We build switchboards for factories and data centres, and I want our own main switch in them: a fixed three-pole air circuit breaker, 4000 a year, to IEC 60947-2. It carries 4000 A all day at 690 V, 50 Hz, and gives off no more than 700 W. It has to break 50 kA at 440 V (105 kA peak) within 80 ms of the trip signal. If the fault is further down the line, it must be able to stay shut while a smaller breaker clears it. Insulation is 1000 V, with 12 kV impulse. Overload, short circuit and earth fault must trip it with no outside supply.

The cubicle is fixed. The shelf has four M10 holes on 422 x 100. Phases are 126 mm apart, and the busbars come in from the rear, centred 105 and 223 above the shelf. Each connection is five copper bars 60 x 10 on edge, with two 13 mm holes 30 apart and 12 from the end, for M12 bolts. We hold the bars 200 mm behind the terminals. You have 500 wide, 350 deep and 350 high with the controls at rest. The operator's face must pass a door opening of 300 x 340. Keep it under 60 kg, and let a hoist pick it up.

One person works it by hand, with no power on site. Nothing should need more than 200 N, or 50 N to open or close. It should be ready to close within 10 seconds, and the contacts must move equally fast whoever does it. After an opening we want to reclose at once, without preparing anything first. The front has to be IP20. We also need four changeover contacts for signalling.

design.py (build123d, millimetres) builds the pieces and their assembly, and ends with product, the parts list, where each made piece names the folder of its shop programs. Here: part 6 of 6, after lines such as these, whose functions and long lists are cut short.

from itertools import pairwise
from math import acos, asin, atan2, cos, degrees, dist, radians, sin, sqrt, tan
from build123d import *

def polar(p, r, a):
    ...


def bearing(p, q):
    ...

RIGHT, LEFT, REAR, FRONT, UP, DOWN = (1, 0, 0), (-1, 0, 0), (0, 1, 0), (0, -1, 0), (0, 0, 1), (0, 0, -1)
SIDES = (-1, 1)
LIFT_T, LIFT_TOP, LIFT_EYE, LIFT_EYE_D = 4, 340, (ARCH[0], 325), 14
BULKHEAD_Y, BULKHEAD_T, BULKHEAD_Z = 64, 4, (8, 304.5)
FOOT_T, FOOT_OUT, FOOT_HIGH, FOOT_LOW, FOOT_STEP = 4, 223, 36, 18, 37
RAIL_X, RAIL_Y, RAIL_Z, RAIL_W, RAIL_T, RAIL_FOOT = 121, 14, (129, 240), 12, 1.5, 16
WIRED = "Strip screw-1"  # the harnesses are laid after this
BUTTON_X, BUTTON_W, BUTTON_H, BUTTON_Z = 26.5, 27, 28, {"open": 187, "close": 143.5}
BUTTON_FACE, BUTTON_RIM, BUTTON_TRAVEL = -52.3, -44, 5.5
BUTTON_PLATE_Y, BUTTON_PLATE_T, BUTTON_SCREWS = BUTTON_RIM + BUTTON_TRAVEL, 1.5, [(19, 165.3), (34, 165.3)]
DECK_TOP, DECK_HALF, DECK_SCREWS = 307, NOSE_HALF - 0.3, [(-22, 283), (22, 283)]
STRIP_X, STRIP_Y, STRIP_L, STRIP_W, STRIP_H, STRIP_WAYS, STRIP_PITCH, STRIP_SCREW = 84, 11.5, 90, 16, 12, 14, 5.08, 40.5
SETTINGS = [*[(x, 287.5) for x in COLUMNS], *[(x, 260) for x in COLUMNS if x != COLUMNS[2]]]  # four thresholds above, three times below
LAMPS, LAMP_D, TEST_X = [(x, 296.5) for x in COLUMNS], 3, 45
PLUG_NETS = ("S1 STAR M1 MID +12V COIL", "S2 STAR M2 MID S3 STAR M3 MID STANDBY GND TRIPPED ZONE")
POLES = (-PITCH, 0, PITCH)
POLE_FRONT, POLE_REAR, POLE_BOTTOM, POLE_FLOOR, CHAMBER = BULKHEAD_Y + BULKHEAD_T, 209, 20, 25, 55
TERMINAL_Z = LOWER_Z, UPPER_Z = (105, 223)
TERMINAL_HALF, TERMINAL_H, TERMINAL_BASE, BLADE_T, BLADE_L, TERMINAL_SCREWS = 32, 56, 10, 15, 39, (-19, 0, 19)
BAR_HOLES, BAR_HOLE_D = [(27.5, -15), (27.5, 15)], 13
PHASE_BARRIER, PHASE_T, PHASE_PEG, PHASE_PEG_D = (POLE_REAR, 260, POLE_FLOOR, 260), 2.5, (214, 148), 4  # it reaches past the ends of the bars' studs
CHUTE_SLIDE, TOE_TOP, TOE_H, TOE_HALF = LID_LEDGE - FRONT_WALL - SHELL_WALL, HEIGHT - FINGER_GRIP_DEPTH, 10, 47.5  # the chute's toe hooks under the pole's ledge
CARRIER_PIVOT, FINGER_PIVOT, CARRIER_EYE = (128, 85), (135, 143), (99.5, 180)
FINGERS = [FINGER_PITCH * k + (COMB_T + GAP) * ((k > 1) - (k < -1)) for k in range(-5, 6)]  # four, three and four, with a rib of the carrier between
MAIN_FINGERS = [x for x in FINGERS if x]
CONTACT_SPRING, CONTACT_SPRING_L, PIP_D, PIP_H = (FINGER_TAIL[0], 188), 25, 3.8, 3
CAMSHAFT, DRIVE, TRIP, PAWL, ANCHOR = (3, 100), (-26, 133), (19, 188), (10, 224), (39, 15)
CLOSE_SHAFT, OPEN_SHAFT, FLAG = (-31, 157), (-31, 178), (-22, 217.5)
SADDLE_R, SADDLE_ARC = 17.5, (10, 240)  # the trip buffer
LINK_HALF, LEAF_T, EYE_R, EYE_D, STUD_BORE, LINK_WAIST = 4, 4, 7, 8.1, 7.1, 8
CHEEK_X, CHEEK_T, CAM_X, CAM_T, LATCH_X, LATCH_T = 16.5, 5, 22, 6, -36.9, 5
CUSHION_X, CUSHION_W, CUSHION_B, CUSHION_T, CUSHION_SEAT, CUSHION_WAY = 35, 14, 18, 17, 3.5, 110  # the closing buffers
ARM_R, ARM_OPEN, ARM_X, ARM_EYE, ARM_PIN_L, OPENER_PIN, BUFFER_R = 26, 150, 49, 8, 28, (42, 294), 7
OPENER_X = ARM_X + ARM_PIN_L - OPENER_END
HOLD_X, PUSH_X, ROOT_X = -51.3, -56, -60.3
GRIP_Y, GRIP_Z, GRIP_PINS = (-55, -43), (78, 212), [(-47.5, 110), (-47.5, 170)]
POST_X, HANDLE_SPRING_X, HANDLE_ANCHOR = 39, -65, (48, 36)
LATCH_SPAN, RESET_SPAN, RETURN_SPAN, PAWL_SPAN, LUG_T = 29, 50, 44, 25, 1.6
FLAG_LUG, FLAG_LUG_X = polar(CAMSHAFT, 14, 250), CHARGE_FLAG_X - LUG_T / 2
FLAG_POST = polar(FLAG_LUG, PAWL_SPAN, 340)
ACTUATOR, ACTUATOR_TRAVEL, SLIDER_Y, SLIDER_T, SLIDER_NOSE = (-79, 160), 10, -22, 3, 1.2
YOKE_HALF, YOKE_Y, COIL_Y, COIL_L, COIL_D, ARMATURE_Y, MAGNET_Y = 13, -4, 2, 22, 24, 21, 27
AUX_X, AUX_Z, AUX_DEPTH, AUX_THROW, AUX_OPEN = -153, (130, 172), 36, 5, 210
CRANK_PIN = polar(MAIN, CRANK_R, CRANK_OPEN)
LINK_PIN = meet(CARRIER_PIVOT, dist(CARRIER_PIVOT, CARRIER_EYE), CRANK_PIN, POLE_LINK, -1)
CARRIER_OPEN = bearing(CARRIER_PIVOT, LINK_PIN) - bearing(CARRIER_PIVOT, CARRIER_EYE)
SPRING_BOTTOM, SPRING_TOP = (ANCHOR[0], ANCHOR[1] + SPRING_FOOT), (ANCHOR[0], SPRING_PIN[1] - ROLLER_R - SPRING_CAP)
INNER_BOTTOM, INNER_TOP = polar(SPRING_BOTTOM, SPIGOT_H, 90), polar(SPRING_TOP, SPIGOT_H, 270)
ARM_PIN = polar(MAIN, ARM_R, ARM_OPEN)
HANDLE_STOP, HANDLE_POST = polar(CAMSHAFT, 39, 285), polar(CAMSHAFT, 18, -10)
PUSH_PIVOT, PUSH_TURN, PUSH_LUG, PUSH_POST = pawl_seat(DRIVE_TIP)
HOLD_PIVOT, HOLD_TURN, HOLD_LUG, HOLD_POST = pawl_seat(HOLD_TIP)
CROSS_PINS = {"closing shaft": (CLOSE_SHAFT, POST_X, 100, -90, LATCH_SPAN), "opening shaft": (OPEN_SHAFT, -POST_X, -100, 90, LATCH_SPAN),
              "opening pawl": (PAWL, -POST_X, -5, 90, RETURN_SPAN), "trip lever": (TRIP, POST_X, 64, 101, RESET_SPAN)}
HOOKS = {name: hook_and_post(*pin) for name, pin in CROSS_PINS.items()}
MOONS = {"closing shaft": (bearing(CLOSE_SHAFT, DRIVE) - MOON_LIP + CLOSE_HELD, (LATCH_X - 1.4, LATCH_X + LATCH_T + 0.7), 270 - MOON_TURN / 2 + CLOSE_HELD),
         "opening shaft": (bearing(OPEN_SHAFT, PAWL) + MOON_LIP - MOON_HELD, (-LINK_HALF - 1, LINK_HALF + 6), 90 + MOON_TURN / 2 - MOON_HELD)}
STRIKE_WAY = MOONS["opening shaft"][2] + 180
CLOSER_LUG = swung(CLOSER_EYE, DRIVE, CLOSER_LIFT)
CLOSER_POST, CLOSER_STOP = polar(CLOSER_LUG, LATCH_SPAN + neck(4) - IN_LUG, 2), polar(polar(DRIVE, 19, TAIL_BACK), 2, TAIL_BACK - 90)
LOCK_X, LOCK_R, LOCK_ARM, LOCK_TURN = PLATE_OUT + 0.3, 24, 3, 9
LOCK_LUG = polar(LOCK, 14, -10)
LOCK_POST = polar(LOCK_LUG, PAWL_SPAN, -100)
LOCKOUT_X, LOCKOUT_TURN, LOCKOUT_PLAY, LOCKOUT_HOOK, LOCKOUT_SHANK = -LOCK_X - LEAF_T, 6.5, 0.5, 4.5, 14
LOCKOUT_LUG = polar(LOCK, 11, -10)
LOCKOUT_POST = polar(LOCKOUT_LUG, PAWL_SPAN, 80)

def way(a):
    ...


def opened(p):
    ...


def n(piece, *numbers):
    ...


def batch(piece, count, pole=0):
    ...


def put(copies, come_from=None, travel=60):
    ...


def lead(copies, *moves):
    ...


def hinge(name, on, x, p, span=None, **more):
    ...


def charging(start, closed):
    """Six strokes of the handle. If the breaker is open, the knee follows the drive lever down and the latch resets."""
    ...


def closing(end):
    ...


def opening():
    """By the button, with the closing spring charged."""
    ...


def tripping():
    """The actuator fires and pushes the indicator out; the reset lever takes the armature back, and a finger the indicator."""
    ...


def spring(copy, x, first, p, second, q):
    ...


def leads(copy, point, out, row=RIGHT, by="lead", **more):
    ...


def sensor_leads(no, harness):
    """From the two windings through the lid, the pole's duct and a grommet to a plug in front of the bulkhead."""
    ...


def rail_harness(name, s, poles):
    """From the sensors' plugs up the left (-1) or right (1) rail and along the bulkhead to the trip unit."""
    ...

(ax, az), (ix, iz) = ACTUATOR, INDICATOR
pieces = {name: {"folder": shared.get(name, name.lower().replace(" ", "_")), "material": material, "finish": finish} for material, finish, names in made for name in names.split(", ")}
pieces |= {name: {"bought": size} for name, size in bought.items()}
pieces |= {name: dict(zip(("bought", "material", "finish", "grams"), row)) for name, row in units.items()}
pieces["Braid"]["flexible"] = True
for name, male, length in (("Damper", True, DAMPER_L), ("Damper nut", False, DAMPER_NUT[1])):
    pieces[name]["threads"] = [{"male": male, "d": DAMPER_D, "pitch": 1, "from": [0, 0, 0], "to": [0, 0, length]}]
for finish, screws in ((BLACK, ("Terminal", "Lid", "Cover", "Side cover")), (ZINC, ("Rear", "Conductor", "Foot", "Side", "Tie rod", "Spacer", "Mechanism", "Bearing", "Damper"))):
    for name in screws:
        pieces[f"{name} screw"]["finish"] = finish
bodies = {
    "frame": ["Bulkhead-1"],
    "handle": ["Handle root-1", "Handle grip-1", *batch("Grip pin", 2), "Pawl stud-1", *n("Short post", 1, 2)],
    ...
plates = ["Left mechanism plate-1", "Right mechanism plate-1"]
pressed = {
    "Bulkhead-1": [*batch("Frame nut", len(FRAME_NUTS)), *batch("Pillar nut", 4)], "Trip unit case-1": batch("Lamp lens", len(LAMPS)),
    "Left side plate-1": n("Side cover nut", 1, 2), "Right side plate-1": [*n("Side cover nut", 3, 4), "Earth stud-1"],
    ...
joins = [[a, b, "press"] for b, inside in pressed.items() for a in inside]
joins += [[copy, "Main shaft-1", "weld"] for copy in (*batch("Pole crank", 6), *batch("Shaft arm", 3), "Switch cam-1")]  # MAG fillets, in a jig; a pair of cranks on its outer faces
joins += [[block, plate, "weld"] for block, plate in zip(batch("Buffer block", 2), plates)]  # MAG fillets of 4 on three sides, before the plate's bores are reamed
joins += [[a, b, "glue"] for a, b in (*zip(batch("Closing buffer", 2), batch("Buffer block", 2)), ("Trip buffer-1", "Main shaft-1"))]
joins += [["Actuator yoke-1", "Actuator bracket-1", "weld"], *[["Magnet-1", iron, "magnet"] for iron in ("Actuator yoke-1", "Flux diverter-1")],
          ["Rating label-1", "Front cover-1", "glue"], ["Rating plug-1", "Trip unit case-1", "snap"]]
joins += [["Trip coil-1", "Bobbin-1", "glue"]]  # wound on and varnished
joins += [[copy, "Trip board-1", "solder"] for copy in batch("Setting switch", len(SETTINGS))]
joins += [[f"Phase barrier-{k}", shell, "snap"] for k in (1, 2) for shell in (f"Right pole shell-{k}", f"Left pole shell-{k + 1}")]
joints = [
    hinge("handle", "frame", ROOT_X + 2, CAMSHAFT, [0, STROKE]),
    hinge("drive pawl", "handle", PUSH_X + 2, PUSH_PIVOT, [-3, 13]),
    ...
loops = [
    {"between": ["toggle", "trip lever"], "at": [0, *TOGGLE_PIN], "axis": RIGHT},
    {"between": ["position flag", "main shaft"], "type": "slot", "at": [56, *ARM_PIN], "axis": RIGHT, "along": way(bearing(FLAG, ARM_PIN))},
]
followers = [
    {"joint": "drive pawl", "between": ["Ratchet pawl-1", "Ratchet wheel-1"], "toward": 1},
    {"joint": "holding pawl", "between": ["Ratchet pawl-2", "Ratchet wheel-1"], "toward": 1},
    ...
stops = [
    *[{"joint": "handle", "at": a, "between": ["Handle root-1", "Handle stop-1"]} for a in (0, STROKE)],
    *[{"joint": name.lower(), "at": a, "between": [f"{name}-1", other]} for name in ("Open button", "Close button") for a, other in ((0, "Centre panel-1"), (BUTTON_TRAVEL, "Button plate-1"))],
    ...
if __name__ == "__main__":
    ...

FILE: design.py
    springs = [
        spring("Closing spring-1", 0, "frame", SPRING_BOTTOM, "guide rod", SPRING_TOP),
        spring("Inner closing spring-1", 0, "frame", INNER_BOTTOM, "guide rod", INNER_TOP),
        *[spring(copy, s * OPENER_X, "main shaft", ARM_PIN, "frame", OPENER_PIN) for copy, s in zip(batch("Opening spring", 2), SIDES)],
        spring("Handle spring-1", HANDLE_SPRING_X, "handle", HANDLE_POST, "frame", HANDLE_ANCHOR),
        spring("Pawl spring-1", PUSH_X + LEAF_T / 2, "drive pawl", PUSH_LUG, "handle", PUSH_POST),
        spring("Pawl spring-2", HOLD_X + LEAF_T / 2, "holding pawl", HOLD_LUG, "frame", HOLD_POST),
        spring("Pawl spring-3", LOCK_X + LEAF_T / 2, "closing lock", LOCK_LUG, "frame", LOCK_POST),
        spring("Pawl spring-4", FLAG_LUG_X, "charge flag", FLAG_LUG, "frame", FLAG_POST),
        spring("Pawl spring-5", LOCKOUT_X + LUG_T / 2, "lockout", LOCKOUT_LUG, "frame", LOCKOUT_POST),
        *[spring(copy, x, name, hook, "frame", post) for copy, (name, (x, hook, post)) in zip([*batch("Latch spring", 2), "Return spring-1", "Reset spring-1"], HOOKS.items())],
        spring("Latch spring-3", LATCH_X + LATCH_T / 2, "closing pawl", CLOSER_LUG, "frame", CLOSER_POST),
        *[spring(copy, BUTTON_X, "frame", (BUTTON_PLATE_Y, z), f"{name} button", (BUTTON_FACE + 2, z)) for copy, (name, z) in zip(batch("Button spring", 2), BUTTON_Z.items())],
        spring("Actuator spring-1", ax, "frame", (YOKE_Y, az), "trip actuator", (SLIDER_Y + SLIDER_T, az)),
    ]
    slings, order = [], []

    for k, x in enumerate(POLES):
        no = k + 1
        cage, pack, arc, rod = f"carrier {no}", f"fingers {no}", f"arcing finger {no}", f"pole link {no}"
        fingers, tips, coils = batch("Contact finger", 10, k), batch("Contact tip", 10, k), batch("Contact spring", 11, k)
        row = [*zip(fingers, tips), (f"Arcing finger-{no}", f"Arcing tip-{no}")]
        bodies |= {cage: [f"Carrier-{no}", *batch("Trunnion", 2, k), *batch("Carrier pad", 2, k), f"Finger pin-{no}", f"Link pin-{no}", *batch("Link clip", 2, k)], pack: fingers + tips,
                   arc: [f"Arcing finger-{no}", f"Arcing tip-{no}"], rod: [f"Pole link-{no}"]}
        joins += [[copy, f"Carrier-{no}", "glue"] for copy in (*batch("Trunnion", 2, k), *batch("Carrier pad", 2, k))]
        joins += [[a, b, "solder"] for a, b in zip(tips, fingers)]  # tips, pads and horn are silver brazed by induction, before plating
        joins += [[f"{a}-{no}", f"{b}-{no}", "solder"] for a, b in (("Arcing tip", "Arcing finger"), ("Fixed arcing tip", "Arcing horn"), ("Arcing horn", "Upper conductor"))]
        joins += [[copy, f"Upper conductor-{no}", "solder"] for copy in batch("Fixed contact", 2, k)]
        formers = batch("Coil former", 2, k)
        joins += [[f"{part}-{no}", former, "glue"] for part, former in (("Supply core", formers[0]), ("Supply winding", formers[0]), ("Measuring winding", formers[1]))]
        joins += [[f"{a}-{no}", f"{b}-{no}", "glue"] for a, b in (("Measuring winding", "Sensor case"), ("Supply winding", "Measuring winding"))]
        joins += [[f"Sensor {part}-{no}", f"Sensor case-{no}", "glue"] for part in ("lid", "label")]
        joins += [[a, b, "snap"] for a, b in zip(batch("Terminal shroud", 2, k), batch("Terminal", 2, k))]
        joins += [[f"Sensor retainer-{no}", f"{hand} pole shell-{no}", "snap"] for hand in ("Left", "Right")]
        joints += [hinge(cage, "frame", x, CARRIER_PIVOT), hinge(rod, "main shaft", x, CRANK_PIN),
                   hinge(pack, cage, x, opened(FINGER_PIVOT), [0, 6]), hinge(arc, cage, x, opened(FINGER_PIVOT), [0, 6])]
        loops += [{"between": [rod, cage], "at": [x, *LINK_PIN], "axis": RIGHT}]
        followers += [{"joint": pack, "between": [tips[1], f"Fixed contact-{2 * no - 1}"], "toward": -1}, {"joint": arc, "between": [f"Arcing tip-{no}", f"Fixed arcing tip-{no}"], "toward": -1}]
        stops += [{"joint": body, "at": 0, "between": [bodies[body][0], f"Carrier-{no}"]} for body in (pack, arc)]
        springs += [spring(copy, x + u, cage, opened(CONTACT_SPRING), pack if u else arc, opened(polar(CONTACT_SPRING, CONTACT_SPRING_L, 0))) for copy, u in zip(coils, FINGERS)]
        braids = batch("Braid", len(row), k)
        slings += [[copy, pack if u else arc, "frame"] for copy, u in zip(braids, (*MAIN_FINGERS, 0))]
        # The braids are resistance welded one at a time, each in under a second, with the conductor's stud in a water-cooled jaw
        joins += [[copy, end, "weld"] for copy, (its_finger, _) in zip(braids, row) for end in (its_finger, f"Lower conductor-{no}")]
        order += [
            {"group": f"supply coil {no}", "steps": [put(formers[0]), put(f"Supply core-{no}", FRONT), {**put(f"Supply winding-{no}"), "in_place": "wound"}]},
            {"group": f"measuring coil {no}", "steps": [put(formers[1]), {**put(f"Measuring winding-{no}"), "in_place": "wound"}]},
            {"group": f"sensor {no}", "steps": [put(f"Sensor case-{no}"), put(f"@measuring coil {no}", FRONT), put(f"@supply coil {no}", FRONT), put(f"Sensor lid-{no}", FRONT),
                                                put(f"Sensor label-{no}", REAR)]},
            {"group": f"fixed contact {no}", "steps": [put(f"Upper conductor-{no}"), put(batch("Fixed contact", 2, k), FRONT), put(f"Arcing horn-{no}", FRONT), put(f"Fixed arcing tip-{no}", FRONT)]},
            *[{"group": f"tipped {copy}", "steps": [put(copy), put(its_tip, REAR), put(its_braid, way(CARRIER_OPEN))]} for (copy, its_tip), its_braid in zip(row, braids)],
            {"group": f"finger pack {no}", "steps": [put(f"Lower conductor-{no}"), *[put(f"@tipped {copy}", FRONT, 70) for copy, _ in row]]},
            {"group": f"moving contact {no}", "steps": [put(f"Carrier-{no}"), put(f"Trunnion-{2 * no - 1}", LEFT), put(f"Trunnion-{2 * no}", RIGHT), put([*batch("Carrier pad", 2, k), f"Pole link-{no}"], FRONT),
                                                        put(f"Link pin-{no}", RIGHT, 80), put(batch("Link clip", 2, k), FRONT), put(coils, way(CARRIER_OPEN)),
                                                        put(f"@finger pack {no}", way(CARRIER_OPEN), 80), put(f"Finger pin-{no}", RIGHT, 120)]},
            {"group": f"pole {no}", "steps": [put(f"Left pole shell-{no}"), *[put(f"@{group} {no}", RIGHT, 120) for group in ("moving contact", "fixed contact")],
                                              put(f"Nut bar-{no}", RIGHT, 90), put(f"Right pole shell-{no}", RIGHT, 80), put(batch("Conductor screw", 2, k), REAR, 70),
                                              put(f"@sensor {no}", REAR), put(f"Sensor retainer-{no}", REAR), put(f"Rear cover-{no}", REAR), put(batch("Rear screw", 2, k), REAR),
                                              put(batch("Terminal", 2, k), REAR), put(batch("Terminal washer", 6, k), REAR), put(batch("Terminal screw", 6, k), REAR, 70), put(batch("Terminal shroud", 2, k), REAR)]},
            {"group": f"chute {no}", "steps": [put(f"Chute body-{no}"), put(batch("Arc runner", 2, k), UP, 80), put(batch("Splitter", 14, k), UP, 80), put(f"Baffle-{no}", UP),
                                               put(f"Filter plate-{no}", UP), put(f"Chute lid-{no}", UP), put(batch("Lid screw", 6, k), UP)]},
        ]

    order += [
        {"group": "main shaft", "steps": [put("Main shaft-1"), *[put(copy, LEFT, 200) for copy in ("Pole crank-3", "Shaft arm-1", "Pole crank-2", "Pole crank-1", "Switch cam-1")],
                                          *[put(copy, RIGHT, 200) for copy in ("Pole crank-4", "Shaft arm-2", "Pole crank-5", "Pole crank-6", "Shaft arm-3")],
                                          lead("Arm pin-1", (LEFT, 30), (FRONT, 40)), lead("Arm pin-2", (RIGHT, 30), (FRONT, 40)), put("Trip buffer-1", way(sum(SADDLE_ARC) / 2))]},
        *[{"group": name, "steps": [put(bodies[name][0]), put(bodies[name][1], way(CROSS_PINS[name][2]))]} for name in MOONS],
        {"group": "camshaft", "steps": [put("Camshaft-1"), put("Charging cam-1", LEFT), put("Charging cam-2", RIGHT), put("Cam spacer-1", LEFT), put("Latch cam-1", LEFT), put("Cam spacer-2", LEFT)]},
        {"group": "spring cartridge", "steps": [put("Guide tube-1"), put(["Inner closing spring-1", "Closing spring-1"], UP, 80), put("Guide rod-1", UP, 90)]},
        *[{"group": f"cam roller {k}", "steps": [put(f"Cam roller-{k}"), put(f"Roller bush-{k}", RIGHT)]} for k in (1, 2)],
        {"group": "drive lever", "steps": [put("Drive spindle-1"), put("Drive lever-1", LEFT), put("Lever pin-1", RIGHT, 80), put("Spring roller-1", RIGHT), put("Drive lever-2", RIGHT),
                                           put("Roller pin-1", RIGHT, 90), put("@cam roller 1", LEFT), put("@cam roller 2", RIGHT), put(n("Pin clip", 9, 10), FRONT),
                                           *[put(copy, LEFT) for copy in ("Pawl spacer-1", "Pawl spacer-2", "Closing pawl-1", "Pawl spacer-3")], put("@closing shaft", way(bearing(DRIVE, CLOSE_SHAFT)))]},
        {"group": "toggle", "steps": [put("Trip spindle-1"), put("Trip lever-1", LEFT), put(["Toggle pin-1", "Toggle stop-1"], RIGHT), put("Short link-1", RIGHT), put("Trip lever-2", RIGHT),
                                      put("Cross pin-4", way(CROSS_PINS["trip lever"][2])), put("Knee pin-1", RIGHT, 80), put("Long link-1", LEFT), put("Long link-2", RIGHT),
                                      put("Knee roller-1", LEFT), put("Knee roller-2", RIGHT), put(n("Pin clip", 7, 8), DOWN)]},
        {"group": "opening pawl", "steps": [put("Pawl spindle-1"), put("Opening pawl-1", RIGHT), put("Latch pin-1", RIGHT), put("Cross pin-3", way(CROSS_PINS["opening pawl"][2]))]},
        {"group": "latch", "steps": [put("@toggle"), put("@opening pawl", way(140))]},
        {"group": "right plate", "steps": [put(plates[1]), put("Buffer block-2", LEFT), put("Closing buffer-2", way(CUSHION_WAY + 180), 160),
                                           put(["Camshaft bush-2", *n("Short post", 4, 7), "Long post-3"], LEFT), put("Short post-8", RIGHT),
                                           put(["Buffer-2", "Closing lock-1"], RIGHT), put(["Long stud-2", "Pawl stud-3"], RIGHT), put("Pawl spring-3", RIGHT)]},
        {"group": "handle", "steps": [put("Handle root-1"), put("Handle grip-1", FRONT), put(batch("Grip pin", 2), LEFT), put(n("Short post", 1, 2), LEFT),
                                      put("Ratchet pawl-1", RIGHT), put("Pawl stud-1", RIGHT), put("Pawl spring-1", RIGHT)]},
        {"group": "mechanism", "steps": [
            put(plates[0]), put("Buffer block-1", RIGHT), put("Closing buffer-1", way(CUSHION_WAY + 180), 160),
            put(["Camshaft bush-1", *batch("Long post", 2)], RIGHT), put([*n("Short post", 3, 9), "Handle stop-1", "Handle spring post-1", "Reset sleeve-1"], LEFT), put("Stop nut-1", RIGHT),
            put(["Buffer-1", "Lockout lever-1"], LEFT), put(n("Long stud", 1, 4), LEFT),
            put("@camshaft", RIGHT), lead("@drive lever", (RIGHT, 17), (FRONT, 120)), lead("Latch spring-3", (RIGHT, 6), (UP, 2.5), (FRONT, 100)),
            lead("@opening shaft", (RIGHT, 34), (FRONT, 60)), lead("@latch", (RIGHT, 5), (UP, 150)), put(n("Short post", 5, 6), LEFT),
            lead("Latch spring-2", (RIGHT, 8), (way(70), 6), (UP, 130)), put("Return spring-1", RIGHT, 100), put("Charge flag-1", RIGHT), put(["Latch spring-1", "Reset spring-1", "Pawl spring-4"], RIGHT),
            put([*batch("Spacer", 3), "Spring bar-1"], RIGHT, 100), put(n("Spacer screw", 1, 2, 3), LEFT), put("@right plate", RIGHT), put(n("Spacer screw", 4, 5, 6), RIGHT),
            put("@spring cartridge", DOWN, 140), put(batch("Anchor pin", 2), RIGHT, 110), put(n("Pin clip", 11, 12, 13, 14), DOWN),
            put("Ratchet wheel-1", LEFT), put("Ratchet pawl-2", LEFT), put("Pawl stud-2", LEFT), put(n("Pawl spring", 2, 5), LEFT),
            put("@handle", LEFT), put("Handle clip-1", way(50), 110), put("Handle spring-1", LEFT), put("Reset lever-1", LEFT), put("Reset washer-1", LEFT),
            lead("Striker pin-1", (way(STRIKE_WAY), 10), (LEFT, 40))]},
        {"group": "counter", "steps": [put("Counter bracket-1"), put(["Counter-1", "Counter lever-1"], UP), put(batch("Counter screw", 2), UP)]},
        {"group": "damper", "steps": [put(["Damper-1", "Damper rod-1"]), put("Damper nut-2", UP), put("Damper bracket-1", DOWN, 90), put("Damper nut-1", DOWN)]},
        {"group": "trip coil", "steps": [put("Bobbin-1"), {**put("Trip coil-1"), "in_place": "wound"}, put("Armature guide-1", FRONT)]},
        {"group": "actuator", "steps": [put("Actuator yoke-1"), put("Actuator bracket-1", DOWN), put("Magnet-1", FRONT), put("Flux diverter-1", FRONT), put("@trip coil", FRONT), put("Armature-1", FRONT),
                                        put("Actuator end plate-1", FRONT), put("Actuator screw-1", DOWN), put("Actuator screw-2", UP), put("Actuator spring-1", FRONT)]},
        {"group": "board", "steps": [put("Trip board-1"), put(batch("Setting switch", len(SETTINGS)), FRONT)]},
        {"group": "trip unit", "steps": [put("Trip unit case-1"), put(batch("Lamp lens", len(LAMPS)), FRONT), put("Keypad-1", REAR), put("@board", REAR), put("Trip unit lid-1", REAR), put(batch("Board screw", 4), REAR), put("Rating plug-1", FRONT)]},
        {"group": "indicator", "steps": [put("Fault indicator-1"), put("Indicator ring-1", REAR)]},
        {"group": "panel", "steps": [put("Centre panel-1"), put("@indicator", FRONT), put("Indicator clip-1", LEFT),
                                     put(["Open button-1", "Close button-1"], REAR), put(batch("Button spring", 2), REAR), put("Button plate-1", REAR), put(batch("Button screw", 2), REAR)]},
        {"group": "front cover", "steps": [put("Front cover-1"), put("@panel", REAR, 80), put(batch("Panel screw", 4), REAR), put("Rating label-1", FRONT)]},
        {"group": "bulkhead", "steps": [put("Bulkhead-1"), put(pressed["Bulkhead-1"], REAR), put(batch("Grommet", 3), FRONT)]},
        {"group": "left side", "steps": [put("Left side plate-1"), *[lead(copy, (REAR, 3), (RIGHT, 30)) for copy in n("Side cover nut", 1, 2)]]},
        {"group": "right side", "steps": [put("Right side plate-1"), *[lead(copy, (REAR, 3), (LEFT, 30)) for copy in n("Side cover nut", 3, 4)], put("Earth stud-1", LEFT)]},
        put("@pole 1"), put("@pole 2", RIGHT), put("@pole 3", RIGHT), put(batch("Tie rod", 3), RIGHT, 390), put("@bulkhead", FRONT), put(batch("Pole screw", 12), FRONT, 80),
        put("Floor plate-1", FRONT), put(batch("Floor screw", 2), FRONT, 80),
        put(batch("Bearing half", 4), FRONT), put("@main shaft", FRONT, 80), put(batch("Bearing half", 4, 1), FRONT), put(batch("Bearing washer", 8), FRONT), put(batch("Bearing screw", 8), FRONT, 70),
        put("Crank pin-1", LEFT, 90), put("Crank pin-2", RIGHT, 90), put(n("Pin clip", 1, 2, 5, 6), FRONT), put("@damper", FRONT, 80), put(batch("Damper screw", 2), FRONT, 80),
        put("@left side", LEFT), put("@right side", RIGHT), put("Lifting plate-1", LEFT), put("Lifting plate-2", RIGHT), put("Tie rod screw-1", LEFT), put("Tie rod screw-2", RIGHT),
        put("Left foot-1", LEFT), put(n("Foot screw", 1, 2), LEFT), put("Right foot-1", RIGHT), put(n("Foot screw", 3, 4), RIGHT), put("Earth washer-1", RIGHT), put("Earth nut-1", RIGHT),
        put(batch("Side shim", 2), UP, 70), put(n("Side screw", 1, 2), LEFT), put(n("Side screw", 3, 4), RIGHT),
        put("@mechanism", FRONT, 120), put(batch("Mechanism screw", 8), FRONT, 130), lead("Middle crank pin-1", (RIGHT, 78), (FRONT, 120)),
        lead(n("Pin clip", 3, 4), (FRONT, 50), (way(125), 120)), lead("Position flag-1", (RIGHT, 24), (FRONT, 100)), put("Long stud-3", RIGHT),
        lead("Opening spring-1", (LEFT, 15), (FRONT, 90)), lead("Opening spring-2", (RIGHT, 15), (FRONT, 90)), put("@counter", FRONT), put(batch("Counter bracket screw", 2), RIGHT),
        lead("@actuator", (FRONT, 5), (LEFT, 5), (DOWN, 25), (FRONT, 130)), put(batch("Bracket screw", 2), FRONT, 130), lead("Trip slider-1", (LEFT, 40), (FRONT, 60)), put("Slider screw-1", FRONT),
        put(["Auxiliary switch-1", "Auxiliary plunger-1"], way(215), 150), put(batch("Switch screw", 2), FRONT, 130), put(batch("Harness rail", 2), FRONT, 130), put(batch("Rail screw", 4), FRONT, 130),
        *[lead(f"@chute {no}", (REAR, CHUTE_SLIDE), (UP, 90)) for no in (1, 2, 3)], put(batch("Chute screw", 6), UP), put(batch("Pillar", 4), FRONT, 130),
        put("Terminal deck-1", UP), put(batch("Deck screw", 2), FRONT, 130), put(batch("Terminal strip", 2), UP), put(batch("Strip screw", 4), UP),
        put("@trip unit", FRONT), put(batch("Trip unit screw", 2), FRONT), put(["Left side cover-1", "Right side cover-1"], FRONT, 130), put(batch("Side cover screw", 4), FRONT),
        put("@front cover", FRONT, 70), put(batch("Cover screw", 2), FRONT), put("Window-1", FRONT), put(batch("Window screw", 2), FRONT),
        put(batch("Phase barrier", 2), REAR, 70),
    ]

    left, right = rail_harness("Left harness", -1, [1]), rail_harness("Right harness", 1, [2, 3])
    sensors = [sensor_leads(no, harness["name"]) for no, harness in enumerate((left, right, right), 1)]
    strips = [leads(f"Terminal strip-{k}", (s * STRIP_X, STRIP_Y, DECK_TOP - STRIP_H), DOWN, by="spring", pitch=STRIP_PITCH) for k, s in enumerate(SIDES, 1)]
    left["ends"]["coil"] = leads("Trip coil-1", (ax - COIL_D / 2, COIL_Y + COIL_L / 2, az), LEFT, REAR)
    left["runs"] += [{"via": ["coil", 80, (-108, 8, 180), "head"], "cover": "twisted"}]
    left["wires"] += [["+12V", "coil.1", "plug.5", "AWG24 orange", 0.8], ["COIL", "coil.2", "plug.6", "AWG24 violet", 0.8]]
    right["ends"]["strip"] = strips[1]
    right["runs"] += [["strip", 90, (STRIP_X + 8, STRIP_Y + 8, 268), (110, 45, 280), "outer"]]
    right["wires"] += [[net, f"strip.{k}", f"plug.{k + 8}", f"AWG22 {colour}", 0.3] for k, (net, colour) in enumerate(zip(PLUG_NETS[1].split()[8:], ("red", "black", "yellow", "grey")), 1)]
    contacts = [(f"AUX{k}{pole}", colour) for k in range(1, 5) for pole, colour in ((1, "black"), (2, "grey"), (4, "brown"))]
    auxiliary = {
        "name": "Auxiliary harness", "after": WIRED,
        "ends": {"switch": leads("Auxiliary switch-1", (AUX_X, BULKHEAD_Y - AUX_DEPTH, 152), FRONT, pitch=2.2), "strip": strips[0]},
        "holds": {tie: {"tie": "Harness rail-1", "at": (-RAIL_X - 3, RAIL_Y - 7, z), "along": UP} for tie, z in (("foot", 200), ("head", RAIL_Z[1] - 8))},
        "runs": [["switch", 70, "foot", 33, "head", 80, (-100, 6, 258), "strip"]],
        "wires": [[net, f"switch.{k}", f"strip.{k}", f"0.5 mm2 600 V {colour}", 3] for k, (net, colour) in enumerate(contacts, 1)],
    }

    show = [*charging(0, closed=False), *closing(360), *charging(360, closed=True), *opening(), *closing(720), *tripping()]

    product = {
        "name": "Fixed three-pole air circuit breaker", "yearly": 4000,
        "pieces": pieces, "bodies": bodies, "joins": joins, "joints": joints, "loops": loops, "followers": followers, "stops": stops, "springs": springs,
        "order": order, "show": show, "stands": False, "mounted": ["Left foot-1", "Right foot-1"],
        # Main circuit: 690 V, 4000 A from the switchboard's bars; upper terminal, fixed contact, fingers, braids, lower conductor, lower terminal.
        # Trip unit: 0.3 W from the three supply windings, which its shunt regulator holds at 33 V, or 24 V from the user; each sensor reaches the board by two pairs of AWG24.
        # Trip coil: a pulse of 0.6 to 0.8 A from the board's 12 V store, in the left harness.
        # Right terminal strip: 24 V standby supply, trip signal and zone interlock, on four wires of AWG22 in the right harness.
        # Auxiliary switch: four changeover contacts, 400 V 3 A from the user's supply, on twelve wires of 0.5 mm2 to the left terminal strip.
        "slings": slings, "harnesses": [*sensors, left, right, auxiliary],
        "spec": {
            "volts": 690, "amps": 4000, "hz": 50, "ka": 50, "bil_kv": 12, "watts_lost": 600, "cooling": "AN", "ip": "IP20",
            "grams": 53800,
            "size": [2 * FOOT_OUT, PHASE_BARRIER[1] - GRIP_Y[0], LIFT_TOP],
            "mates": [[f"Terminal-{2 * k + j + 1}", "lug M12", [x + TERMINAL_HALF, POLE_REAR + BAR_HOLES[0][0], z + BAR_HOLES[0][1]], RIGHT] for k, x in enumerate(POLES) for j, z in enumerate(TERMINAL_Z)],
            "swap": {"pull": FRONT, "grip": "Right side plate-1", "release": "busbar and foot bolts", "live": False, "tools": True},
            "work": [{"drive": "main shaft", "by": "spring", "out": "carrier 2", "travel": 16}],
            "loads": [{"joint": "handle", "newtons": 250}, {"joint": "open button", "newtons": 50}, {"joint": "close button", "newtons": 50},
                      {"on": "Terminal-4", "newtons": 2400, "way": RIGHT}],  # 105 kA peak, bars held 200 behind the terminals
        },
    }
